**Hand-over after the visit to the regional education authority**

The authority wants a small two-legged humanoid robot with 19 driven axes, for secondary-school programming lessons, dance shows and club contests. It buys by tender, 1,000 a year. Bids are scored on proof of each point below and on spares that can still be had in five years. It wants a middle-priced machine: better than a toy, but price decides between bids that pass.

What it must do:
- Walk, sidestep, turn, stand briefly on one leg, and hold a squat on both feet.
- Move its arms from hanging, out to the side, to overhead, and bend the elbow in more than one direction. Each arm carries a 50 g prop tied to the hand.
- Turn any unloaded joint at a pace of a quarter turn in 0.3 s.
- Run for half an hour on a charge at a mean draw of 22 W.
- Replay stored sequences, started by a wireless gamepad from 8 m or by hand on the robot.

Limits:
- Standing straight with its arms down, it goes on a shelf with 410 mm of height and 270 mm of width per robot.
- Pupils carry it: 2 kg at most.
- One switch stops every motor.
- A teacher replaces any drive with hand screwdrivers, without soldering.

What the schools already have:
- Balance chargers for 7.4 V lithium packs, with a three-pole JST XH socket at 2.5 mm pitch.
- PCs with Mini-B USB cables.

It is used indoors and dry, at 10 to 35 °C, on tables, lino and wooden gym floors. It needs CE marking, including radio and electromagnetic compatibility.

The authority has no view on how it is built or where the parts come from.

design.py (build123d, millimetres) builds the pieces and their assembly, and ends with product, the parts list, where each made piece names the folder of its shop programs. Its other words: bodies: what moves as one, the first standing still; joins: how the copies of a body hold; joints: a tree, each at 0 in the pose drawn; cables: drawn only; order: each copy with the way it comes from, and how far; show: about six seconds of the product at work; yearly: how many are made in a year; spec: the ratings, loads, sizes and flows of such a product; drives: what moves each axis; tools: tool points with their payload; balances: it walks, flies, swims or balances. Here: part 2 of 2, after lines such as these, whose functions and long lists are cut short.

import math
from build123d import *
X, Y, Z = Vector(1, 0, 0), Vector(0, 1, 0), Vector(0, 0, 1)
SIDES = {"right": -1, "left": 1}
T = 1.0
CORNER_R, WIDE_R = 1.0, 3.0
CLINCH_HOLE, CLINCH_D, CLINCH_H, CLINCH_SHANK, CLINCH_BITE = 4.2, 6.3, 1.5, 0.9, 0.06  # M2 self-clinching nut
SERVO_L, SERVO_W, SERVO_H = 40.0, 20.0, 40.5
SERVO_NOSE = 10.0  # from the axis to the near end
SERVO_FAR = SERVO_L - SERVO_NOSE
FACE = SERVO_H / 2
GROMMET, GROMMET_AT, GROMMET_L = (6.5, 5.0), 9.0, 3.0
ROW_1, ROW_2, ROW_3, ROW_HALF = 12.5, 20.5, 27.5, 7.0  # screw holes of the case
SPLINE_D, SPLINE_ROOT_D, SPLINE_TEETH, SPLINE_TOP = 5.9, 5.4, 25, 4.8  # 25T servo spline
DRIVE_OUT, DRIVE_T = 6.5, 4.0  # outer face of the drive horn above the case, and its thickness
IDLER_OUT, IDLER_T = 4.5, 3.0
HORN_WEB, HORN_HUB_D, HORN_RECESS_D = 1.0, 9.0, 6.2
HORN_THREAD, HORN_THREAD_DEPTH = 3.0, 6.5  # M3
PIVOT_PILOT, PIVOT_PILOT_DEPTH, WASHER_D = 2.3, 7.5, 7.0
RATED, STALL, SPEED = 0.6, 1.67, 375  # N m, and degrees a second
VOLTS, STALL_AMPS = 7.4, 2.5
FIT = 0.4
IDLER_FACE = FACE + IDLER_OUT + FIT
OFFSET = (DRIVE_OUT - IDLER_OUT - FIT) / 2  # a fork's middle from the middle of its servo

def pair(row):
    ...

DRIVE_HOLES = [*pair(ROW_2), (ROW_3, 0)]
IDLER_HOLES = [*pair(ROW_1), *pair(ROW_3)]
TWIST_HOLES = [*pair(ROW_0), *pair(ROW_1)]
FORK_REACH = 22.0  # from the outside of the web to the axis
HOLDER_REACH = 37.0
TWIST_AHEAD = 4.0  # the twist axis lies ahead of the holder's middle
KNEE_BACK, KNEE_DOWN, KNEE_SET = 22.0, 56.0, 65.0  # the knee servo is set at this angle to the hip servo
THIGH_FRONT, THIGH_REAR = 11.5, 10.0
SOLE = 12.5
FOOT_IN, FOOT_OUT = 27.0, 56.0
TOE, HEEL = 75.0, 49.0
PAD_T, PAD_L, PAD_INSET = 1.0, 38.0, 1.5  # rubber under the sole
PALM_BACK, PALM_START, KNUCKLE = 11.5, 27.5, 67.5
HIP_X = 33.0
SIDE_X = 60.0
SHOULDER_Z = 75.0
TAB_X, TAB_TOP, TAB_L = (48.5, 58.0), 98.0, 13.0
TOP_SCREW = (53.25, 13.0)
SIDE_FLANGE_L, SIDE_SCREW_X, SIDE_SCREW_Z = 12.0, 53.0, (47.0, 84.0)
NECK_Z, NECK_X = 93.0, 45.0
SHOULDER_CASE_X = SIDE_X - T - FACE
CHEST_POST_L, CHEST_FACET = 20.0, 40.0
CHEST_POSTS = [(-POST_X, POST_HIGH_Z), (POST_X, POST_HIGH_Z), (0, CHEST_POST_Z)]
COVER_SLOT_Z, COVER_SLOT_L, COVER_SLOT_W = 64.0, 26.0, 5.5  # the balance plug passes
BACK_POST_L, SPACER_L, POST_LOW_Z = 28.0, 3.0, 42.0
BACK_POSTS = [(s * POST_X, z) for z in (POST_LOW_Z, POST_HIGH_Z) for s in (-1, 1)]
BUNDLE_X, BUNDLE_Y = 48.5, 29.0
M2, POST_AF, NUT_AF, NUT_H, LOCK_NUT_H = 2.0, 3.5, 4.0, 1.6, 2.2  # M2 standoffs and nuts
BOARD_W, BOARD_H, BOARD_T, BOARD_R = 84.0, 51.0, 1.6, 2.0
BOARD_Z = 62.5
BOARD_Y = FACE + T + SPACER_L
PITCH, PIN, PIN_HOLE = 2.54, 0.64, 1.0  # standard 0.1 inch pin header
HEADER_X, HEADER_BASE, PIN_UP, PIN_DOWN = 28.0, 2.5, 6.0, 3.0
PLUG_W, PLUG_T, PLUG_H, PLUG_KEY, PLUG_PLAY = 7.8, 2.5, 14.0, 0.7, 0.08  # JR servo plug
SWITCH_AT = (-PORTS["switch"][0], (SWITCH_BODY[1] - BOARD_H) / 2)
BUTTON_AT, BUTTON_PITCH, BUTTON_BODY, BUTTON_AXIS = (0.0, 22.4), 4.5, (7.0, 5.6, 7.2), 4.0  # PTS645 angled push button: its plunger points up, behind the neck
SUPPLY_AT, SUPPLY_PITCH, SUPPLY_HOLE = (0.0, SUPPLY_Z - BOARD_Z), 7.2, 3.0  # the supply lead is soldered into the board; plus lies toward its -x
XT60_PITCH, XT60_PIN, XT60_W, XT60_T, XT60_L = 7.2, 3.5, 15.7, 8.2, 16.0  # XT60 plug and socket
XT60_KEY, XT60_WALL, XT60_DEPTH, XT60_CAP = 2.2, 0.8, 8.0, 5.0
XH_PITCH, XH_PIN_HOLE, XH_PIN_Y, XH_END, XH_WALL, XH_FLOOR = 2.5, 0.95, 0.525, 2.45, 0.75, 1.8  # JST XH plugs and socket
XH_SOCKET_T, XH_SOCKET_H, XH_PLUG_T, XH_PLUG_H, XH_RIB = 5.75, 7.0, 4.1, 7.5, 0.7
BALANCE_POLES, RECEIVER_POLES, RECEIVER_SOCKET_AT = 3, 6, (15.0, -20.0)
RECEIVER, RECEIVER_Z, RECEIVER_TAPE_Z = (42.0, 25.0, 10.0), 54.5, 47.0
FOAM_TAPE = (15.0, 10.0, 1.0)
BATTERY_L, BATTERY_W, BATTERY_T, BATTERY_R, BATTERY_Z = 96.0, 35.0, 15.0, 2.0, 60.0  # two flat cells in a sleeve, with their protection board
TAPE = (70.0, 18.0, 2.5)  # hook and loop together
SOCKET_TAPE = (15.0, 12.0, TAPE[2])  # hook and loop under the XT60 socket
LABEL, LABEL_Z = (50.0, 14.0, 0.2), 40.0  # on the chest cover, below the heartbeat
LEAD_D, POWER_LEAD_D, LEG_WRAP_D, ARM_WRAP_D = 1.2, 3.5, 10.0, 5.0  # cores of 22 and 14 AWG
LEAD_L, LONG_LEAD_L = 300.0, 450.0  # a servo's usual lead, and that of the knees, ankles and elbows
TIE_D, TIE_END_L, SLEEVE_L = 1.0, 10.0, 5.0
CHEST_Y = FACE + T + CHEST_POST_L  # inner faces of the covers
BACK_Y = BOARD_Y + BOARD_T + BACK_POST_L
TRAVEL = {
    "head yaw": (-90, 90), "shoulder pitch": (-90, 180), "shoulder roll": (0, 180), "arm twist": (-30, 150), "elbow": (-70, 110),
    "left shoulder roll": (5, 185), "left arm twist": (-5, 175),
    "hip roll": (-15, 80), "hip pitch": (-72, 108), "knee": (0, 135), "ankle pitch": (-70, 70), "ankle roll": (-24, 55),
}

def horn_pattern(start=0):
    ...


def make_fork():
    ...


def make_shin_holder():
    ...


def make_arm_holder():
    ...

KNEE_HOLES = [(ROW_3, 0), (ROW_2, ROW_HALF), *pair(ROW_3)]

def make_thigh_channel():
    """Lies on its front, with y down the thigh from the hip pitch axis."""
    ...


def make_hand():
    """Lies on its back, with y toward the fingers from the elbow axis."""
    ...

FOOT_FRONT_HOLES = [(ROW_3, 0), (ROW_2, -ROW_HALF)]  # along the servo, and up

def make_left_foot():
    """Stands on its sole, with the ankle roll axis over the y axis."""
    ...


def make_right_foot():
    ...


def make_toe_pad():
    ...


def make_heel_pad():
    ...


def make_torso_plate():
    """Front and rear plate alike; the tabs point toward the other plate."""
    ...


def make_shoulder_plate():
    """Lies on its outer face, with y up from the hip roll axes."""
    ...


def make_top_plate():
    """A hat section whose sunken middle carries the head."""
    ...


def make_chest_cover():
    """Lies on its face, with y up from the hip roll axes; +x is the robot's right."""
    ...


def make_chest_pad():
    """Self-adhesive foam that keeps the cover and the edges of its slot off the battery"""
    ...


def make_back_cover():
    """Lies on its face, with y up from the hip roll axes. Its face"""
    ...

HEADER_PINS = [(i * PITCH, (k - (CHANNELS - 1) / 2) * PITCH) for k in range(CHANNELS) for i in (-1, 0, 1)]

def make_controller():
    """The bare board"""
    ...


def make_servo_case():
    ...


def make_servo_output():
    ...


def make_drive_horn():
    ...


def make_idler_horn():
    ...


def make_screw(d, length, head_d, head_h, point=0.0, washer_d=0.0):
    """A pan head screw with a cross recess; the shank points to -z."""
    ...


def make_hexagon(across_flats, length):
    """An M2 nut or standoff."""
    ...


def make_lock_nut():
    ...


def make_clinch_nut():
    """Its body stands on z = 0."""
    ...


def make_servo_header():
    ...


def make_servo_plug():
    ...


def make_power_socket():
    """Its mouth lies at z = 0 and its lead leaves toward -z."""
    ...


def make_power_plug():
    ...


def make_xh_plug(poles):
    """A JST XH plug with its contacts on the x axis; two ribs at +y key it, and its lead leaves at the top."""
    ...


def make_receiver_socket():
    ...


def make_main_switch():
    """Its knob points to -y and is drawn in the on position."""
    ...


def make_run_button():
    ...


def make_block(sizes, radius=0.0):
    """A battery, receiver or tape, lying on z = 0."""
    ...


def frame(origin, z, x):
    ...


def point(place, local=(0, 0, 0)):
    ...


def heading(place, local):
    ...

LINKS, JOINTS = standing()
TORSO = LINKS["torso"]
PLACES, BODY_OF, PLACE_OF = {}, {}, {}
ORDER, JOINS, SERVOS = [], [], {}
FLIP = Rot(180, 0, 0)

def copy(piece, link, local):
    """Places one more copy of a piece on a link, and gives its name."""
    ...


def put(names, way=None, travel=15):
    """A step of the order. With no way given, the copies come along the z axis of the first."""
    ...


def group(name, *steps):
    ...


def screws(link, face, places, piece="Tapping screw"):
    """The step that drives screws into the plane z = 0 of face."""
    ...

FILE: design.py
class Servo:
    """One joint's servo with its horns. case and horn: (link, frame on that link); a fork's web lies toward the horn frame's -x.
    fit: the play of its seat; there is none where plates are laid on it."""

    def __init__(self, joint, case, horn, idler=True, kind="Servo", horn_later=False, fit=FIT):
        (self.link, self.local), (self.horn_link, self.horn_local) = case, horn
        self.screw_seat = Pos(0, 0, FACE + fit / 2 + T)
        self.case, self.output = copy(f"{kind} case", *case), copy(f"{kind} output", *horn)
        self.horn = copy("Drive horn", *horn)
        self.axis, self.far = (heading(PLACE_OF[self.case], v) for v in (Z, X))
        self.mouth = heading(PLACE_OF[self.horn], X)
        steps = [put([self.case, self.output])]
        if not horn_later:
            steps.append(put(self.horn))
        if idler:
            steps.append(put(copy("Idler horn", *horn), -self.axis))
        self.unit = group(f"{joint} servo", *steps)
        SERVOS[joint] = self

    def drive_screws(self, places=DRIVE_HOLES):
        return screws(self.link, self.local * self.screw_seat, places)

    def idler_screws(self, places=IDLER_HOLES):
        return screws(self.link, self.local * FLIP * self.screw_seat, [(x, -y) for x, y in places])

    def fork(self):
        return copy("Fork", self.horn_link, self.fork_seat())

    def fork_seat(self):
        return self.horn_local * frame((-FORK_REACH, 0, OFFSET), X, Z)

    def horn_screws(self):
        return [screws(self.horn_link, self.horn_local * Pos(0, 0, FACE + DRIVE_OUT + T), horn_pattern()),
                screws(self.horn_link, self.horn_local * Pos(0, 0, FACE + SPLINE_TOP + HORN_WEB), [(0, 0)], "Horn screw")]

    def fork_screws(self):
        return [*self.horn_screws(),
                screws(self.horn_link, self.horn_local * FLIP * Pos(0, 0, IDLER_FACE + T), horn_pattern()),
                screws(self.link, self.local * FLIP * Pos(0, 0, FACE + IDLER_OUT), [(0, 0)], "Pivot screw")]

    def overhung_fork(self):
        """The steps that screw a fork's web onto the drive horn."""
        return [put(copy("Fork", self.horn_link, self.horn_local * Pos(0, 0, FACE + DRIVE_OUT) * Rot(0, 0, -45))), *self.horn_screws()]

    def holder(self, piece):
        return copy(piece, self.link, self.local * frame((HOLDER_REACH, 0, 0), -X, Z))


def web_to_web(link, seat):
    """The steps that bolt a second web to the back of the fork on seat."""
    return [screws(link, seat * Pos(0, 0, T), horn_pattern(45), "Web screw"), screws(link, seat * FLIP * Pos(0, 0, T), horn_pattern(45), "Lock nut")]


def cross(name, upper, lower):
    first, second = upper.fork(), lower.fork()
    return group(name, put(first), put(second), *web_to_web(lower.horn_link, lower.fork_seat()))


def build_leg(side, s, hip_roll):
    hip, thigh, shin, ankle, foot = (f"{side} {link}" for link in ("hip", "thigh", "shin", "ankle", "foot"))
    knee_far = Z.rotate(Axis.X, KNEE_SET)
    hip_pitch = Servo(f"{side} hip pitch", (thigh, frame((0, 0, 0), s * X, -Z)), (hip, frame((-s * OFFSET, -OFFSET, -2 * FORK_REACH), s * X, -Z)))
    knee = Servo(f"{side} knee", (thigh, frame((0, KNEE_BACK, -KNEE_DOWN), s * X, knee_far)), (shin, frame((0, 0, 0), s * X, Z)))
    ankle_pitch = Servo(f"{side} ankle pitch", (shin, frame((s * OFFSET, 0, -FORK_REACH - HOLDER_REACH), s * X, Z)), (ankle, frame((0, 0, 0), s * X, Z)))
    ankle_roll = Servo(f"{side} ankle roll", (foot, frame((0, 0, 0), -Y, s * X)), (ankle, frame((s * OFFSET, OFFSET, -2 * FORK_REACH), -Y, -Z)))

    channel = copy("Thigh channel", thigh, frame((0, -THIGH_FRONT, 0), Y, X))
    thigh_unit = group(thigh, put(channel), put(hip_pitch.unit, -hip_pitch.far, 30), hip_pitch.drive_screws(), hip_pitch.idler_screws(pair(ROW_3)),
                       put(knee.unit, -knee.far, 35), knee.drive_screws([(x, -s * y) for x, y in KNEE_HOLES[:2]]), knee.idler_screws(pair(ROW_3)))
    shin_unit = group(shin, put(knee.fork()), put(ankle_pitch.holder("Shin holder")), *web_to_web(shin, knee.fork_seat()),
                      put(ankle_pitch.unit, -ankle_pitch.far, 30), ankle_pitch.drive_screws(), ankle_pitch.idler_screws())

    plate = copy(f"{side.title()} foot", foot, Pos(0, 0, -SOLE))
    middle = s * (FOOT_OUT - FOOT_IN) / 2
    pads = [copy("Toe pad", foot, Pos(middle, -TOE, -SOLE - PAD_T)), copy("Heel pad", foot, Pos(middle, HEEL, -SOLE - PAD_T) * Rot(0, 0, 180))]
    JOINS.extend([pad, plate, "glue"] for pad in pads)
    foot_unit = group(foot, put(plate), put(pads, -Z), put(ankle_roll.unit, Z, 30),
                      ankle_roll.drive_screws([(x, s * y) for x, y in FOOT_FRONT_HOLES]), ankle_roll.idler_screws())

    hip_unit, ankle_unit = cross(hip, hip_roll, hip_pitch), cross(ankle, ankle_roll, ankle_pitch)
    return group(f"{side} leg", put(thigh_unit, Z), put(hip_unit, -hip_pitch.mouth, 30), *hip_pitch.fork_screws(),
                 put(shin_unit, -knee.mouth, 30), *knee.fork_screws(),
                 put(ankle_unit, -ankle_pitch.mouth, 30), *ankle_pitch.fork_screws(), put(foot_unit, ankle_roll.mouth, 35), *ankle_roll.fork_screws())


def build_arm(side, s):
    shoulder, upper, elbow, hand = (f"{side} {link}" for link in ("shoulder", "upper arm", "elbow", "hand"))
    roll = Servo(f"{side} shoulder roll", (upper, frame((0, 0, 0), -Y, -Z)), (shoulder, frame((s * FORK_REACH, OFFSET, 0), -Y, s * X)))
    twist = Servo(f"{side} arm twist", (upper, frame((0, -TWIST_AHEAD, -HOLDER_REACH - FACE), -Z, Y)),
                  (elbow, frame((0, 0, FACE + DRIVE_OUT), -Z, X - Y)), idler=False, fit=0)
    flex = Servo(f"{side} elbow", (hand, frame((0, 0, 0), s * X, -Z)), (elbow, frame((-s * OFFSET, 0, -FORK_REACH), s * X, -Z)))
    hand_unit = group(hand, put(copy("Hand", hand, frame((0, PALM_BACK, 0), -Y, -X))),
                      put(flex.unit, -flex.far, 35), flex.drive_screws(), flex.idler_screws(pair(ROW_3)))
    return roll, group(f"{side} arm", put(roll.holder("Arm holder")), put(twist.unit, twist.axis), twist.idler_screws(TWIST_HOLES),
                       put(roll.unit, -roll.far, 30), roll.drive_screws(), roll.idler_screws(),
                       *twist.overhung_fork(), put(hand_unit, flex.mouth, 35), *flex.fork_screws())


def build_shoulder(side, s):
    pitch = Servo(f"{side} shoulder pitch", ("torso", frame((s * SHOULDER_CASE_X, 0, SHOULDER_Z), s * X, -Z)),
                  (f"{side} shoulder", frame((-s * (FACE + DRIVE_OUT), 0, 0), s * X, Y + s * Z)), idler=False, kind="Shoulder servo", horn_later=True, fit=0)
    plate = copy("Shoulder plate", "torso", frame((s * SIDE_X, 0, 0), -s * X, -s * Y))
    nuts = clinch(plate, [frame((s * SIDE_SCREW_X, k * (FACE - T), z), -k * Y, X) for k in (-1, 1) for z in SIDE_SCREW_Z])
    return group(f"{side} shoulder", put(plate), *nuts, put(pitch.unit, -pitch.axis), pitch.drive_screws(), put(pitch.horn), *pitch.overhung_fork())


def build_head():
    yaw = Servo("head yaw", ("head", frame((0, 0, 0), -Z, -Y)), ("torso", frame((0, 0, NECK_Z + DRIVE_OUT + FACE), -Z, -Y)), idler=False)
    return group("head", put(yaw.unit, Z), put(copy("Top plate", "torso", Pos(0, 0, NECK_Z - T)), yaw.axis), *yaw.horn_screws())


def clinch(plate, seats):
    """The steps that press nuts into a plate."""
    nuts = [copy("Clinch nut", "torso", seat) for seat in seats]
    JOINS.extend([nut, plate, "press"] for nut in nuts)
    return [put(nut, travel=4) for nut in nuts]


def torso_plate(s):
    """The front (-1) or rear (1) plate, and the steps that give it the nuts for the top plate."""
    plate = copy("Torso plate", "torso", inside(s * (FACE + T)))
    return plate, [put(plate), *clinch(plate, [Pos(i * TOP_SCREW[0], s * TOP_SCREW[1], TAB_TOP - T) * FLIP for i in (-1, 1)])]


def wall(y):
    """The plane at y, facing away from the torso's middle, with the torso's z as its y."""
    return frame((0, y, 0), Y, -X) if y > 0 else frame((0, y, 0), -Y, X)


def inside(y):
    """The same plane, facing the torso's middle."""
    return wall(y) * Rot(0, 180, 0)


BOARD = frame((0, BOARD_Y, BOARD_Z), Y, -X)
BOARD_TOP = BOARD * Pos(0, 0, BOARD_T)
BATTERY_SEAT = wall(-FACE - T - TAPE[2]) * Pos(0, BATTERY_Z)
# The XT60 pair is stowed on the left hip servo, under the shoulder plate; it is drawn out of the flank and parted with a hand on each half. The balance plug hangs beside the chest
POWER_SEAT = frame((HIP_X + SERVO_W / 2, 0, SERVO_FAR + SOCKET_TAPE[2] + XT60_T / 2), X, Y)
BALANCE_SEAT = frame((-67, -29, 32), Z, X)
RECEIVER_PLUG_SEAT = BOARD_TOP * Pos(*RECEIVER_SOCKET_AT, XH_FLOOR)
RECEIVER_SEAT = inside(BACK_Y - FOAM_TAPE[2]) * Pos(0, RECEIVER_Z)
# The channels that are used on each header, from its lower end
SOCKETS = {"ankle roll": 0, "ankle pitch": 1, "knee": 2, "hip pitch": 3, "hip roll": 4, "elbow": 5, "arm twist": 6, "shoulder roll": 7, "shoulder pitch": 10, "yaw": 11}


def socket_of(joint):
    """The side of the torso on which a joint's lead is plugged in, and the plug's seat."""
    side, _, name = joint.partition(" ")
    s = SIDES.get(side, 1)
    return s, BOARD_TOP * Pos(-s * HEADER_X, HEADER_PINS[3 * SOCKETS[name]][1], HEADER_BASE)


def build_robot():
    back, left, up = (heading(TORSO, v) for v in (Y, X, Z))
    board = copy("Controller", "torso", BOARD)
    headers = {s: copy("Servo header", "torso", BOARD_TOP * Pos(-s * HEADER_X, 0)) for s in SIDES.values()}
    switch, button, receiver_socket = (copy(piece, "torso", BOARD_TOP * Pos(*at))
                                       for piece, at in (("Main switch", SWITCH_AT), ("Run button", BUTTON_AT), ("Receiver socket", RECEIVER_SOCKET_AT)))
    soldered = [*headers.values(), switch, button, receiver_socket]
    JOINS.extend([part, board, "solder"] for part in soldered)
    controller = group("controller", put(board), put(soldered))
    rear = group("rear plate", *torso_plate(1)[1], screws("torso", inside(FACE), BACK_POSTS, "Board screw"),
                 screws("torso", wall(FACE + T), BACK_POSTS, "Board standoff"), put(controller, back), screws("torso", wall(BOARD_Y + BOARD_T), BACK_POSTS, "Back standoff"))
    front_plate, first_steps = torso_plate(-1)
    front = group("front plate", *first_steps, screws("torso", inside(-FACE), CHEST_POSTS, "Cover screw"),
                  screws("torso", wall(-FACE - T), CHEST_POSTS, "Chest standoff"))
    side_screws = [(s * SIDE_SCREW_X, z) for s in SIDES.values() for z in SIDE_SCREW_Z]
    hips = {side: Servo(f"{side} hip roll", ("torso", frame((s * HIP_X, 0, 0), -Y, Z)), (f"{side} hip", frame((0, 0, 0), -Y, Z)), fit=0) for side, s in SIDES.items()}

    socket_tape, socket = copy("Socket tape", "torso", Pos(HIP_X + SERVO_W / 2 - XT60_L / 2, 0, SERVO_FAR)), copy("Power socket", "torso", POWER_SEAT)
    JOINS.extend([socket_tape, part, "glue"] for part in (hips["left"].case, socket))

    steps = [{"put": [rear]}]
    for hip in hips.values():
        steps += [put(hip.unit, -back, 20), hip.idler_screws()]
    steps += [put(socket_tape), put(socket, up), *(put(build_shoulder(side, s), left * s, 50) for side, s in SIDES.items())]
    steps += [screws("torso", wall(FACE + T), side_screws, "Side screw"), put(front, -back, 25),
              *(hip.drive_screws() for hip in hips.values()), screws("torso", wall(-FACE - T), side_screws, "Side screw"),
              put(build_head(), up, 20), screws("torso", Pos(0, 0, TAB_TOP + 2 * T), [(i * TOP_SCREW[0], k * TOP_SCREW[1]) for i in (-1, 1) for k in (-1, 1)], "Top screw")]
    tape = copy("Battery tape", "torso", wall(-FACE - T) * Pos(0, BATTERY_Z))
    battery, balance_plug = copy("Battery", "torso", BATTERY_SEAT), copy("Balance plug", "torso", BALANCE_SEAT)
    chest, pad = copy("Chest cover", "torso", inside(-CHEST_Y - T)), copy("Chest pad", "torso", inside(-CHEST_Y) * Pos(0, BATTERY_Z))
    label = copy("Warning label", "torso", wall(-CHEST_Y - T) * Pos(0, LABEL_Z))
    JOINS.extend([[tape, front_plate, "glue"], [battery, tape, "glue"], [pad, chest, "glue"], [label, chest, "glue"]])
    steps += [put(tape), put(battery, travel=25), put(group("chest cover", put(chest), put(pad), put(label)), -back, 30), put(balance_plug, -left),
              screws("torso", wall(-CHEST_Y - T), CHEST_POSTS, "Cover screw")]
    for side, s in SIDES.items():
        steps += [put(build_leg(side, s, hips[side]), X * s, 40), *hips[side].fork_screws()]
    for side, s in SIDES.items():
        roll, arm = build_arm(side, s)
        steps += [put(arm, roll.mouth, 35), *roll.fork_screws()]
    for joint in SERVOS:
        s, seat = socket_of(joint)
        plug = copy("Servo plug", "torso", seat)
        JOINS.append([plug, headers[s], "press"])
        steps.append(put(plug))
    cover, receiver = copy("Back cover", "torso", inside(BACK_Y + T)), copy("Receiver", "torso", RECEIVER_SEAT)
    tapes = [copy("Foam tape", "torso", inside(BACK_Y) * Pos(s * RECEIVER[0] / 4, RECEIVER_TAPE_Z)) for s in SIDES.values()]
    receiver_plug, power_plug = copy("Receiver plug", "torso", RECEIVER_PLUG_SEAT), copy("Power plug", "torso", POWER_SEAT)
    JOINS.extend([*([tape, part, "glue"] for tape in tapes for part in (cover, receiver)), [receiver_plug, receiver_socket, "press"], [power_plug, socket, "press"]])
    steps += [put(receiver_plug), put(group("back cover", put(cover), put(tapes), put(receiver)), back, 40),
              screws("torso", wall(BACK_Y + T), BACK_POSTS, "Cover screw"), put(power_plug, travel=12)]
    ORDER.extend(steps)


build_robot()


# The leads. Ways are given for the left side, from the plug toward the servo or battery, as (link, x, y, z)

# Each leg's bundle runs down the outer side, past the pitch axes, and is tied to the hip fork and the shin holder. Its bows are the slack for the joints' whole ranges:
# 86 to the hip tie, where hip roll takes up to 80; 127 on to the shin tie, where hip pitch and knee take 119; 168 on to the ankle roll servo, where the ankle takes 113
LEG_TOP = [("torso", BUNDLE_X, BUNDLE_Y, 39), ("torso", 46, 37, 20), ("hip", 21, 41, -3), ("hip", 29, 32, -18), ("hip", 34, 11, -30)]
LEG_BOW = {"right": [("thigh", 45, -10, -10), ("thigh", 45, -2, -40), ("shin", 36, 3, -5)], "left": [("thigh", 34, 14, -17), ("thigh", 34, 45, -33), ("shin", 33, 31, -9)]}
LEG_END = [("shin", 32, 10, -32), ("shin", 35, 4, -58), ("ankle", 33, 3, -26)]
WRAPPED = {"hip roll": 2, "hip pitch": 5, "knee": 7, "ankle pitch": 9, "ankle roll": 11}  # how many places of the wrap a lead follows
ARM_LOOP = {"right": [("torso", 65, 56, 60), ("torso", 86, 54, 52), ("torso", 98, 46, 42), ("upper arm", 14, 36, 2)],
            "left": [("torso", 64, 58, 67), ("torso", 74, 53, 85), ("torso", 76, 43, 101), ("upper arm", 14, 31, 6)]}
TWIST_LOOP = {"right": [("upper arm", 24, 6, -78), ("elbow", 15, 20, -6), ("elbow", -5, 22, -14)], "left": [("upper arm", 16, -19, -79), ("elbow", -9, 21, -12)]}
WAYS = {
    "hip roll": [("torso", 50, 27, 11), ("torso", 48, 14, 8)],
    "hip pitch": [("hip", 33, 11, -39), ("hip", 27, 21, -44), ("hip", 14, 26, -44), ("thigh", -1, 19, -8)],
    "knee": [("thigh", 28, 34, -46), ("thigh", 23, 39, -58), ("thigh", 18, 34, -68.5), ("thigh", 7, 33, -69), ("thigh", -1, 38, -66)],
    "ankle pitch": [("shin", 26, 16, -41), ("shin", 12, 18, -43), ("shin", -5, 15, -47)],
    "ankle roll": [("ankle", 35, 16, -29), ("ankle", 32, 32, -27), ("ankle", 16, 42, -24), ("foot", -6, 41, 13), ("foot", -19, 30, 6), ("foot", -21, 17, 1)],
    "shoulder roll": [("upper arm", 16, 29, -15), ("upper arm", 14, 17, -18), ("upper arm", 13.5, 11.5, -8)],
    "arm twist": [("upper arm", 17, 28, -15), ("upper arm", 19, 10, -24), ("upper arm", 21, -11, -36), ("upper arm", 15, -25, -47), ("upper arm", 5, -26, -51)],
    "elbow": [("upper arm", 18, 28, -16), ("upper arm", 16, 12, -34), ("upper arm", 15, 2, -60)],
    "shoulder pitch": [("torso", 28, 48.5, 80), ("torso", 28, 42, 87), ("torso", 27.5, 28, 92), ("torso", 27.5, 15, 97.5), ("torso", 27.5, 4.5, 97), ("torso", 27.5, 0, 92)],
    "yaw": [("torso", 31, 48.5, 82.5), ("torso", 33, 42, 89), ("torso", 30, 30, 92), ("torso", 22, 24, 102), ("torso", 14, 30, 112), ("head", 4, 31, 6), ("head", 0, 22, 10.5)],
}
SLOT_X, BACK_SLOT_Y, CHEST_SLOT_Y = SIDE_X - T / 2, 26.5, -26.5
# The battery's leads leave at the foot of the chest cover's slots, and keep outside the sweep of the shoulder forks
BATTERY_Y, BATTERY_OUT_Z = -FACE - T - TAPE[2] - BATTERY_T / 3, 55.5
BATTERY_WAY = [("torso", 69, -10, 36), ("torso", 70, -22, 42), ("torso", 64, -27, 52), ("torso", SLOT_X, CHEST_SLOT_Y, BATTERY_OUT_Z)]
BALANCE_WAY = [("torso", 66, -28.5, 47), ("torso", SLOT_X, CHEST_SLOT_Y, BATTERY_OUT_Z)]
# The board's supply lead lies in a loop in the middle of the torso, which lets its socket come out of the flank
SUPPLY_WAY = [("torso", 2, -2, 35), ("torso", -7, -6, 38), ("torso", -13, -12, 46), ("torso", -12, -16, 61), ("torso", -6, -10, 73), ("torso", -2, 2, 78)]
RECEIVER_WAY = [("torso", 15, 40.5, 48), ("torso", 12, 39.5, 60), ("torso", 10, 38.5, 71), ("torso", 10, 43.5, 76.5), ("torso", 10, 48.5, 71.5)]
TIES = {  # loops of plastic-coated wire round a bundle and a fork's or holder's ear, or a standoff of the back cover, which takes a pull off the plugs
    "hip": [(25, -12.6, -28), (28, -12.6, -28), (31, 0, -26.5), (37, 8.5, -26), (39.5, 12.5, -30), (34, 15, -34), (25.5, 12, -30), (25, 0, -28)],
    "shin": [(20.8, -12, -27.7), (23.5, -12, -27.7), (34, 4, -30), (37.5, 11, -32), (31.5, 15.5, -33), (20.8, 12, -27.7), (20.8, 0, -27.7)],
    "torso": [(32.5, 33, 42), (37, 37, 38.5), (47, 38.5, 37.5), (54.5, 32, 43), (48, 26, 49), (37.5, 29, 46)],
}
TIE_END_AT = {"hip": (34, 15.5, -34.5), "shin": (34, 15.5, -33), "torso": (47, 39, 38)}  # the legs' lie outside the sweep of the forks
STOP_TIE_X, STOP_TIE_R = 55.5, 4.3  # a tie on each of the battery's leads, too thick for the chest cover's slot, takes a pull off the pack
STOP_TIE = [(STOP_TIE_X, CHEST_SLOT_Y - 1 + STOP_TIE_R * math.cos(a), BATTERY_OUT_Z + 2.5 + STOP_TIE_R * math.sin(a)) for a in (math.radians(60 * k) for k in range(6))]
SIDE_SLOT_WAY = [(44, 42), (50, 30), (SLOT_X, BACK_SLOT_Y), (68, 31)]
GROMMET_TIP = Vector(-SERVO_NOSE - GROMMET_L, 0, GROMMET_AT - FACE)
GROMMET_LOOP = [(-2, 13), (-11.5, 12), (-17.5, 6.5)]  # round the servo's nose, inside the sweep of the fork


def on_links(side, way):
    """A way as (body, place)."""
    s = SIDES[side]
    bodies = [link if link in LINKS else f"{side} {link}" for link, *_ in way]
    return [(body, point(LINKS[body], (s * x, y, z))) for body, (_, x, y, z) in zip(bodies, way)]


def courses(way, first=None, last=None):
    """The direction at each place of a way: along the circle through it and its neighbours."""
    chords = [b - a for (_, a), (_, b) in zip(way, way[1:])]
    middle = [a * b.dot(b) + b * a.dot(a) for a, b in zip(chords, chords[1:])]
    return [course.normalized() for course in (first or chords[0], *middle, last or chords[-1])]


def cable(diameter, finish, way, along):
    return {"d": diameter, "finish": finish, "through": [[body, [round(c, 2) for c in at], [round(c, 3) for c in course]] for (body, at), course in zip(way, along)]}


def flat_lead(diameter, colours, plug, pitch, way, last, end_across, end_pitch=None):
    """The cores of one lead, side by side, from the pins of its plug along a way; they arrive in the direction last, spread along end_across.
    With end_pitch they end on pads, in the order of the plug's pins."""
    way = [("torso", point(TORSO * plug)), *way]
    along, across = courses(way, heading(TORSO * plug, Z), last), [heading(TORSO * plug, X)]
    for a, b in zip(along, along[1:]):
        across.append(across[-1] - (a + b) * across[-1].dot(b) / (1 + a.dot(b)))
    sin, cos = across[-1].cross(end_across).dot(last), across[-1].dot(end_across)
    twist = math.degrees(math.atan2(sin, cos) if end_pitch else math.atan(sin / cos))
    steps = [pitch, *[diameter] * (len(way) - 2), end_pitch or diameter]
    across = [v.rotate(Axis((0, 0, 0), course), twist * min(1, k / max(len(way) - 4, 2))) * step for k, (v, course, step) in enumerate(zip(across, along, steps))]
    return [cable(diameter, f"{colour} plastic", [(body, at + v * (k - (len(colours) - 1) / 2)) for (body, at), v in zip(way, across)], along)
            for k, colour in enumerate(colours)]


def leg_wrap(side):
    return [*LEG_TOP, *LEG_BOW[side], *LEG_END]


def servo_way(side, name, z):
    """The way of a servo's lead, from its plug at height z to where it turns into the grommet."""
    if name in ("shoulder pitch", "yaw"):
        return WAYS[name]
    arch = ("torso", HEADER_X + 7, BACK_Y - 5, z)
    if name in WRAPPED:
        shift = (SOCKETS[name] - SOCKETS["knee"]) * LEAD_D
        bundle = [("torso", BUNDLE_X - 3.5, BACK_Y - 12, z - 2), *leg_wrap(side)[:WRAPPED[name]]]
        return [arch, *((link, x + shift, y, up) for link, x, y, up in bundle), *WAYS[name]]
    shift = (SOCKETS[name] - SOCKETS["arm twist"]) * LEAD_D
    way = [arch, *(("torso", x, y, COVER_SLOT_Z + shift) for x, y in SIDE_SLOT_WAY), *((link, x, y, up + shift) for link, x, y, up in ARM_LOOP[side]), *WAYS[name]]
    return way + TWIST_LOOP[side] if name == "elbow" else way


def servo_lead(joint):
    (s, seat), servo = socket_of(joint), SERVOS[joint]
    side, case, name = "left" if s > 0 else "right", PLACE_OF[servo.case], joint.partition(" ")[2]
    way = on_links(side, servo_way(side, name, seat.position.Z))
    if name in ("hip roll", "hip pitch", "ankle pitch", "shoulder roll"):
        turn = math.copysign(1, point(case.inverse(), way[-1][1]).Y)
        way += [(servo.link, point(case, (x, turn * y, GROMMET_TIP.Z))) for x, y in GROMMET_LOOP]
    return flat_lead(LEAD_D, ("white", "red", "black"), seat * Pos(0, 0, PLUG_H), PITCH, [*way, (servo.link, point(case, GROMMET_TIP))], servo.far, servo.axis)

def battery_leads():
    """Red goes from the pack's plus to the square end of the XT60 pair, and on to the board's plus; the balance lead has minus, the cells' middle and plus."""
    left, back, up = (heading(TORSO, v) for v in (X, Y, Z))
    at_pack = ("torso", BATTERY_L / 2, BATTERY_Y, BATTERY_Z)
    at_board = ("torso", point(TORSO * BOARD_TOP, (*SUPPLY_AT, 0)))
    return [*flat_lead(POWER_LEAD_D, ("red", "black"), POWER_SEAT * Pos(0, 0, XT60_L - XT60_DEPTH + XT60_CAP), XT60_PITCH, on_links("left", [*BATTERY_WAY, at_pack]), -left, up),
            *flat_lead(POWER_LEAD_D, ("red", "black"), POWER_SEAT * FLIP * Pos(0, 0, XT60_L + XT60_CAP), XT60_PITCH, [*on_links("left", SUPPLY_WAY), at_board],
                       back, heading(TORSO * BOARD, X), SUPPLY_PITCH),
            *flat_lead(LEAD_D, ("black", "white", "red"), BALANCE_SEAT * Pos(0, 0, XH_PLUG_H), XH_PITCH, on_links("right", [*BALANCE_WAY, at_pack]), left, up)]


def receiver_lead():
    way = on_links("right", [*RECEIVER_WAY, ("torso", *RECEIVER_WAY[-1][1:3], RECEIVER_Z + RECEIVER[1] / 2)])
    return flat_lead(LEAD_D, ("brown", "orange", "black", "red", "yellow", "blue"), RECEIVER_PLUG_SEAT * Pos(0, 0, XH_PLUG_H), XH_PITCH, way, heading(TORSO, -Z), heading(TORSO, X))


def spiral_wrap(side, way, diameter):
    way = on_links(side, way)
    return cable(diameter, "clear", way, courses(way))


def tie(side, link, loop):
    way = on_links(side, [(link, *at) for at in (loop[-1], *loop, *loop[:2])])
    return cable(TIE_D, "white plastic", way[1:-1], courses(way)[1:-1])


def tie_end(side, link, x, y, z):
    """The twisted ends of a tie of coated wire; they point back."""
    way = on_links(side, [(link, x, y + step, z) for step in (0, TIE_END_L)])
    return cable(2 * TIE_D, "white plastic", way, courses(way))


def sleeve(side, y, z):
    """A turn of spiral wrap that keeps leads off the edges of a cover's slot."""
    return spiral_wrap(side, [("torso", SLOT_X + s * SLEEVE_L / 2, y, z) for s in (-1, 1)], ARM_WRAP_D)


CABLES = [*(core for joint in SERVOS for core in servo_lead(joint)), *battery_leads(), *receiver_lead(),
          *(spiral_wrap(side, way, diameter) for side in SIDES for way, diameter in ((leg_wrap(side), LEG_WRAP_D), (ARM_LOOP[side][:3], ARM_WRAP_D))),
          *(tie(side, link, loop) for side in SIDES for link, loop in TIES.items()), *(tie_end(side, link, *at) for side in SIDES for link, at in TIE_END_AT.items()),
          *(sleeve(side, y, z) for side in SIDES for y, z in ((BACK_SLOT_Y, COVER_SLOT_Z), (CHEST_SLOT_Y, BATTERY_OUT_Z))), *(tie(side, "torso", STOP_TIE) for side in SIDES)]


def copies(piece, shape):
    return [place * shape for place in PLACES[piece]]


if __name__ == "__main__":
    servo_case, servo_output = make_servo_case(), make_servo_output()
    assembly = Compound(children=[
        *copies("Torso plate", make_torso_plate()),  # Torso plate
        *copies("Shoulder plate", make_shoulder_plate()),  # Shoulder plate
        *copies("Top plate", make_top_plate()),  # Top plate
        *copies("Chest cover", make_chest_cover()),  # Chest cover
        *copies("Chest pad", make_chest_pad()),  # Chest pad
        *copies("Back cover", make_back_cover()),  # Back cover
        *copies("Fork", make_fork()),  # Fork
        *copies("Thigh channel", make_thigh_channel()),  # Thigh channel
        *copies("Shin holder", make_shin_holder()),  # Shin holder
        *copies("Arm holder", make_arm_holder()),  # Arm holder
        *copies("Hand", make_hand()),  # Hand
        *copies("Left foot", make_left_foot()),  # Left foot
        *copies("Right foot", make_right_foot()),  # Right foot
        *copies("Toe pad", make_toe_pad()),  # Toe pad
        *copies("Heel pad", make_heel_pad()),  # Heel pad
        *copies("Controller", make_controller()),  # Controller
        *copies("Servo case", servo_case),  # Servo case
        *copies("Servo output", servo_output),  # Servo output
        *copies("Shoulder servo case", servo_case),  # Shoulder servo case
        *copies("Shoulder servo output", servo_output),  # Shoulder servo output
        *copies("Drive horn", make_drive_horn()),  # Drive horn
        *copies("Idler horn", make_idler_horn()),  # Idler horn
        *copies("Servo header", make_servo_header()),  # Servo header
        *copies("Servo plug", make_servo_plug()),  # Servo plug
        *copies("Power socket", make_power_socket()),  # Power socket
        *copies("Power plug", make_power_plug()),  # Power plug
        *copies("Main switch", make_main_switch()),  # Main switch
        *copies("Run button", make_run_button()),  # Run button
        *copies("Receiver", make_block(RECEIVER, CORNER_R)),  # Receiver
        *copies("Receiver socket", make_receiver_socket()),  # Receiver socket
        *copies("Receiver plug", make_xh_plug(RECEIVER_POLES)),  # Receiver plug
        *copies("Battery", make_block((BATTERY_L, BATTERY_W, BATTERY_T), BATTERY_R)),  # Battery
        *copies("Balance plug", make_xh_plug(BALANCE_POLES)),  # Balance plug
        *copies("Battery tape", make_block(TAPE)),  # Battery tape
        *copies("Socket tape", make_block(SOCKET_TAPE)),  # Socket tape
        *copies("Foam tape", make_block(FOAM_TAPE)),  # Foam tape
        *copies("Warning label", make_block(LABEL)),  # Warning label
        *copies("Chest standoff", make_hexagon(POST_AF, CHEST_POST_L)),  # Chest standoff
        *copies("Back standoff", make_hexagon(POST_AF, BACK_POST_L)),  # Back standoff
        *copies("Board standoff", make_hexagon(POST_AF, SPACER_L)),  # Board standoff
        *copies("Tapping screw", make_screw(2, 5, 3.8, 1.6, point=1.6)),  # Tapping screw
        *copies("Horn screw", make_screw(3, 6, 5.6, 2.4)),  # Horn screw
        *copies("Pivot screw", make_screw(3, 6, 5, 2, point=1.6, washer_d=WASHER_D)),  # Pivot screw
        *copies("Web screw", make_screw(2, 5, 4, 1.6)),  # Web screw
        *copies("Cover screw", make_screw(2, 5, 4, 1.6)),  # Cover screw
        *copies("Board screw", make_screw(2, 10, 4, 1.6)),  # Board screw
        *copies("Side screw", make_screw(2, 4, 4, 1.6)),  # Side screw
        *copies("Top screw", make_screw(2, 5, 4, 1.6)),  # Top screw
        *copies("Lock nut", make_lock_nut()),  # Lock nut
        *copies("Clinch nut", make_clinch_nut()),  # Clinch nut
    ])


def made(folder, finish="#f2dc28 paint"):
    return {"folder": folder, "material": "aluminium 5052-H32", "finish": finish}


def servo_pieces(kind, name, leads):
    name += f", digital, metal gears, double shaft, 6 to 8.4 V, 1.67 N m at stall, pigtail {leads}"
    top = FACE + SPLINE_TOP
    return {f"{kind} case": {"bought": name, "material": "PA6-GF30", "finish": "#26262a plastic", "grams": 57.6},
            f"{kind} output": {"bought": name, "material": "steel", "finish": "steel", "grams": 2.4,
                               "threads": [{"male": False, "d": HORN_THREAD, "pitch": 0.5, "from": [0, 0, top], "to": [0, 0, top - HORN_THREAD_DEPTH]}]}}


def standoff(length, grams):
    return {"bought": f"hexagon standoff M2 x {length:g}, tapped through", "material": "brass", "finish": "brass", "grams": grams,
            "threads": [{"male": False, "d": M2, "pitch": 0.4, "from": [0, 0, 0], "to": [0, 0, length]}]}


def joint(name):
    parent, child, axis, angle = JOINTS[name]
    low, high = TRAVEL.get(name) or TRAVEL[name.partition(" ")[2]]
    return {"name": name, "type": "hinge", "on": parent, "moves": child, "at": list(LINKS[child].position), "axis": list(heading(LINKS[child], axis)),
            "range": [round(low - angle, 1), round(high - angle, 1)]}


def leg_angles(s, hips, tilt, ankle):
    """Hip roll, hip pitch, knee, ankle pitch and ankle roll that keep a sole flat. hips is the middle between the hips, and tilt leans the torso to the robot's left."""
    reach = Vector(ankle) - Vector(hips) - Vector(s * HIP_X, 0, 0).rotate(Axis.Y, tilt)
    splay, drop = math.degrees(math.atan2(s * reach.X, -reach.Z)), math.hypot(reach.X, reach.Z) - 4 * FORK_REACH
    thigh, shin, span = math.hypot(KNEE_BACK, KNEE_DOWN), FORK_REACH + HOLDER_REACH, math.hypot(reach.Y, drop)
    at_hip, at_ankle = (math.acos((span**2 + a**2 - b**2) / (2 * span * a)) for a, b in ((thigh, shin), (shin, thigh)))
    ahead = math.atan2(-reach.Y, drop)
    hip, ankle = math.degrees(ahead + at_hip + math.atan2(KNEE_BACK, KNEE_DOWN)), math.degrees(at_ankle - ahead)
    return splay + s * tilt, hip, hip + ankle, ankle, splay


def move(seconds, hips, tilt, right_ankle, left_ankle, right_arm, left_arm, head):
    """A step of the show. Places are (left, back, up) from the right ankle as it first stands. Arms: shoulder pitch, roll, twist, elbow."""
    names = ("shoulder pitch", "shoulder roll", "arm twist", "elbow", "hip roll", "hip pitch", "knee", "ankle pitch", "ankle roll")
    wanted = {"head yaw": head}
    for (side, s), arm, ankle in zip(SIDES.items(), (right_arm, left_arm), (right_ankle, left_ankle)):
        wanted.update({f"{side} {name}": angle for name, angle in zip(names, (*arm, *leg_angles(s, hips, tilt, ankle)))})
    return {"move": {name: round(wanted[name] - at[3], 1) for name, at in JOINTS.items()}, "seconds": seconds}


product = {
    "name": "19-axis servo humanoid robot",
    "yearly": 1000,
    "pieces": {
        "Torso plate": made("torso_plate"),
        "Shoulder plate": made("shoulder_plate"),
        "Top plate": made("top_plate"),
        "Chest cover": made("chest_cover"),
        "Chest pad": {"folder": "chest_pad", "material": "foam", "finish": "black foam"},
        "Back cover": made("back_cover"),
        "Fork": made("fork"),
        "Thigh channel": made("thigh_channel"),
        "Shin holder": made("shin_holder"),
        "Arm holder": made("arm_holder", "black paint"),
        "Hand": made("hand"),
        "Left foot": made("left_foot"),
        "Right foot": made("right_foot"),
        "Toe pad": {"folder": "toe_pad", "material": "rubber NR", "finish": "black rubber"},
        "Heel pad": {"folder": "heel_pad", "material": "rubber NR", "finish": "black rubber"},
        "Controller": {"folder": "controller", "material": "FR4", "finish": "green plastic"},
        # The eight servos with long leads go to the knees, ankles and elbows
        **servo_pieces("Servo", "servo LD-2015, 180 degrees", f"{LEAD_L:g} mm, eight of them {LONG_LEAD_L:g} mm"),
        **servo_pieces("Shoulder servo", "servo LD-2701, 270 degrees", f"{LEAD_L:g} mm"),
        "Drive horn": {"bought": "25T servo disc horn, 20 mm", "material": "PA6-GF30", "finish": "#1c1c1e plastic", "grams": 1.5},
        "Idler horn": {"bought": "servo idler disc horn, 20 mm", "material": "PA6", "finish": "#1c1c1e plastic", "grams": 1},
        "Servo header": {"bought": "pin header 3 x 12, pitch 2.54, 3 A a pin", "material": "PBT-GF30", "finish": "black plastic", "grams": 3},
        "Servo plug": {"bought": "JR servo plug, 3 poles, 3 A", "material": "PBT-GF30", "finish": "black plastic", "grams": 0.5},
        "Power socket": {"bought": "XT60H-M cable connector, 30 A, 60 A peak", "material": "PA6", "finish": "black plastic", "grams": 3.7},
        "Power plug": {"bought": "XT60H-F cable plug, 30 A, 60 A peak", "material": "PA6", "finish": "black plastic", "grams": 3.7},
        "Main switch": {"bought": "slide switch SK-12D07 with 8 mm knob, 0.5 A", "material": "steel", "finish": "steel", "grams": 0.5},
        "Run button": {"bought": "angled tactile push button PTS645, 8.35 long, 50 mA", "material": "PA6", "finish": "black plastic", "grams": 0.5},
        "Receiver": {"bought": "2.4 GHz gamepad receiver, 3.3 V 20 mA, range 10 m", "material": "ABS", "finish": "black plastic", "grams": 8},
        "Receiver socket": {"bought": "JST XH header B6B-XH-A, 6 poles", "material": "PA6", "finish": "white plastic", "grams": 0.6},
        "Receiver plug": {"bought": "JST XH plug XHP-6, 6 poles", "material": "PA6", "finish": "white plastic", "grams": 0.5},
        "Battery": {"bought": "lithium polymer battery pack 2S 7.4 V 2200 mAh 25C, 55 A, with its own protection board and thermistor, and a balance lead",
                    "material": "PVC", "finish": "#2858b0 plastic", "grams": 115},
        "Balance plug": {"bought": "JST XH plug XHP-3, 3 poles, on the pack's balance lead", "material": "PA6", "finish": "white plastic", "grams": 0.3},
        "Battery tape": {"bought": "self-adhesive hook-and-loop tape {:g} x {:g}, {:g} thick when mated".format(*TAPE), "material": "fabric", "finish": "black fabric", "grams": 1},
        "Socket tape": {"bought": "self-adhesive hook-and-loop tape {:g} x {:g}, {:g} thick when mated".format(*SOCKET_TAPE), "material": "fabric", "finish": "black fabric", "grams": 0.1},
        "Foam tape": {"bought": "double-sided acrylic foam tape {:g} x {:g} x {:g}".format(*FOAM_TAPE), "material": "foam", "finish": "dark grey foam", "grams": 0.1},
        "Warning label": {"bought": "self-adhesive PVC label {:g} x {:g}, printed: keep fingers out while it moves".format(*LABEL), "material": "PVC", "finish": "white plastic", "grams": 0.2},
        "Chest standoff": standoff(CHEST_POST_L, 1.3),
        "Back standoff": standoff(BACK_POST_L, 1.8),
        "Board standoff": standoff(SPACER_L, 0.2),
        "Tapping screw": {"bought": "TAPPING 2x5", "finish": "zinc steel"},
        # The machine screws that have no lock nut go in with low-strength threadlocker
        "Horn screw": {"bought": "ISO7045 M3x6", "finish": "blackened steel"},
        "Pivot screw": {"bought": "washer-head tapping screw 3 x 6", "material": "steel", "finish": "zinc steel", "grams": 0.5,
                        "threads": [{"male": True, "d": 3, "pitch": -1.1, "from": [0, 0, 0], "to": [0, 0, -6]}]},
        "Web screw": {"bought": "ISO7045 M2x5", "finish": "zinc steel"},
        "Cover screw": {"bought": "ISO7045 M2x5", "finish": "zinc steel"},
        "Board screw": {"bought": "ISO7045 M2x10", "finish": "zinc steel"},
        "Side screw": {"bought": "ISO7045 M2x4", "finish": "zinc steel"},
        "Top screw": {"bought": "ISO7045 M2x5", "finish": "zinc steel"},
        "Lock nut": {"bought": "ISO10511 M2", "finish": "zinc steel"},
        "Clinch nut": {"bought": "self-clinching nut M2 for 1 mm sheet", "material": "steel", "finish": "zinc steel", "grams": 0.4,
                       "threads": [{"male": False, "d": M2, "pitch": 0.4, "from": [0, 0, CLINCH_H], "to": [0, 0, -CLINCH_SHANK]}]},
    },
    "bodies": {link: [name for name, body in BODY_OF.items() if body == link] for link in LINKS},
    "joins": JOINS,
    "joints": [joint(name) for name in JOINTS],
    # peak is the stall torque at 7.4 V; no continuous torque is stated, and rated is an estimate
    "drives": [{"joint": name, "by": [SERVOS[name].case, SERVOS[name].output], "rated": RATED, "peak": STALL, "speed": SPEED, "brake": False} for name in JOINTS],
    "tools": [{"on": f"Hand-{k}", "at": list(point(LINKS[f"{side} hand"], (0, 0, -KNUCKLE))), "payload_kg": 0.05} for k, side in enumerate(SIDES, 1)],
    "balances": True,
    # Rails: the battery gives 7.4 V and up to 55 A, by 14 AWG leads and an XT60 pair (60 A peak) to the board. There it feeds two servo rails, each through a 25 A blade
    # fuse in a holder and a 60 A transistor: left and head, ten servos, 9 A at rated torque and 25 A at stall; right, nine servos, 8.1 A and 22.5 A; 47.5 A in all.
    # The main switch drives both transistors; it is the stop, and cuts every drive. So does parting the XT60 pair at the left flank.
    # The logic rail, 3.3 V, 0.3 A, comes from the right servo rail through a 0.5 A fuse, or from USB. It feeds the gamepad receiver by a six-core lead.
    # The gamepad, or the run button behind the neck, starts and ends a sequence. A balance charger fills the pack through the white plug; the board has no charging path.
    # Each servo holds its own motor, H-bridge and potentiometer, takes 2.5 A at stall and has no brake. Its three-core lead (pulse, plus, minus) runs to the header
    # of its side, on the channel given in SOCKETS: the legs' leads in a spiral wrap through the back cover's floor, the arms' through its side slots, and those of
    # shoulder pitch and head over the rear plate.
    "cables": CABLES,
    "order": ORDER,
    "show": [
        move(1.1, (6, -4, 165), -14, (0, 0, 0), (149, -15, 0), (0, 90, 0, 0), (0, 20, 70, 40), -45),
        move(0.5, (6, -3, 186), -14, (0, 0, 0), (115, -25, 25), (0, 90, 0, 0), (-20, 20, 40, 40), -30),
        move(0.4, (12, -2, 186), -12, (0, 0, 0), (75, -35, 0), (30, 75, 0, 30), (-25, 20, 0, 50), 0),
        move(0.8, (63, -39, 186), 10, (0, 0, 0), (75, -35, 0), (150, 20, 30, 50), (0, 90, 0, 0), 30),
        move(0.5, (61, -37, 194), 12, (0, -40, 40), (75, -35, 0), (170, 20, 80, -20), (0, 90, 0, -20), 45),
        move(0.5, (62, -32, 188), 10, (0, -70, 0), (75, -35, 0), (140, 20, 30, 50), (20, 80, 0, 20), 15),
        move(0.8, (11, -77, 188), -10, (0, -70, 0), (75, -35, 0), (0, 90, 0, 0), (20, 20, 20, 60), -15),
        move(0.4, (8, -73, 188), -14, (0, -70, 0), (100, -55, 25), (0, 90, 0, -20), (0, 20, 40, 40), -30),
        move(0.5, (6, -74, 165), -14, (0, -70, 0), (149, -85, 0), (0, 90, 0, 0), (0, 20, 70, 40), -45),
        {"move": dict.fromkeys(JOINTS, 0), "seconds": 1.1},
    ],
    # A knee carries the robot at the servo's rated torque
    "spec": {"grams": 1770, "volts": VOLTS, "watts": 22, "run_hours": 0.5, "loads": [{"joint": "right knee", "newton_metres": RATED}]},
}
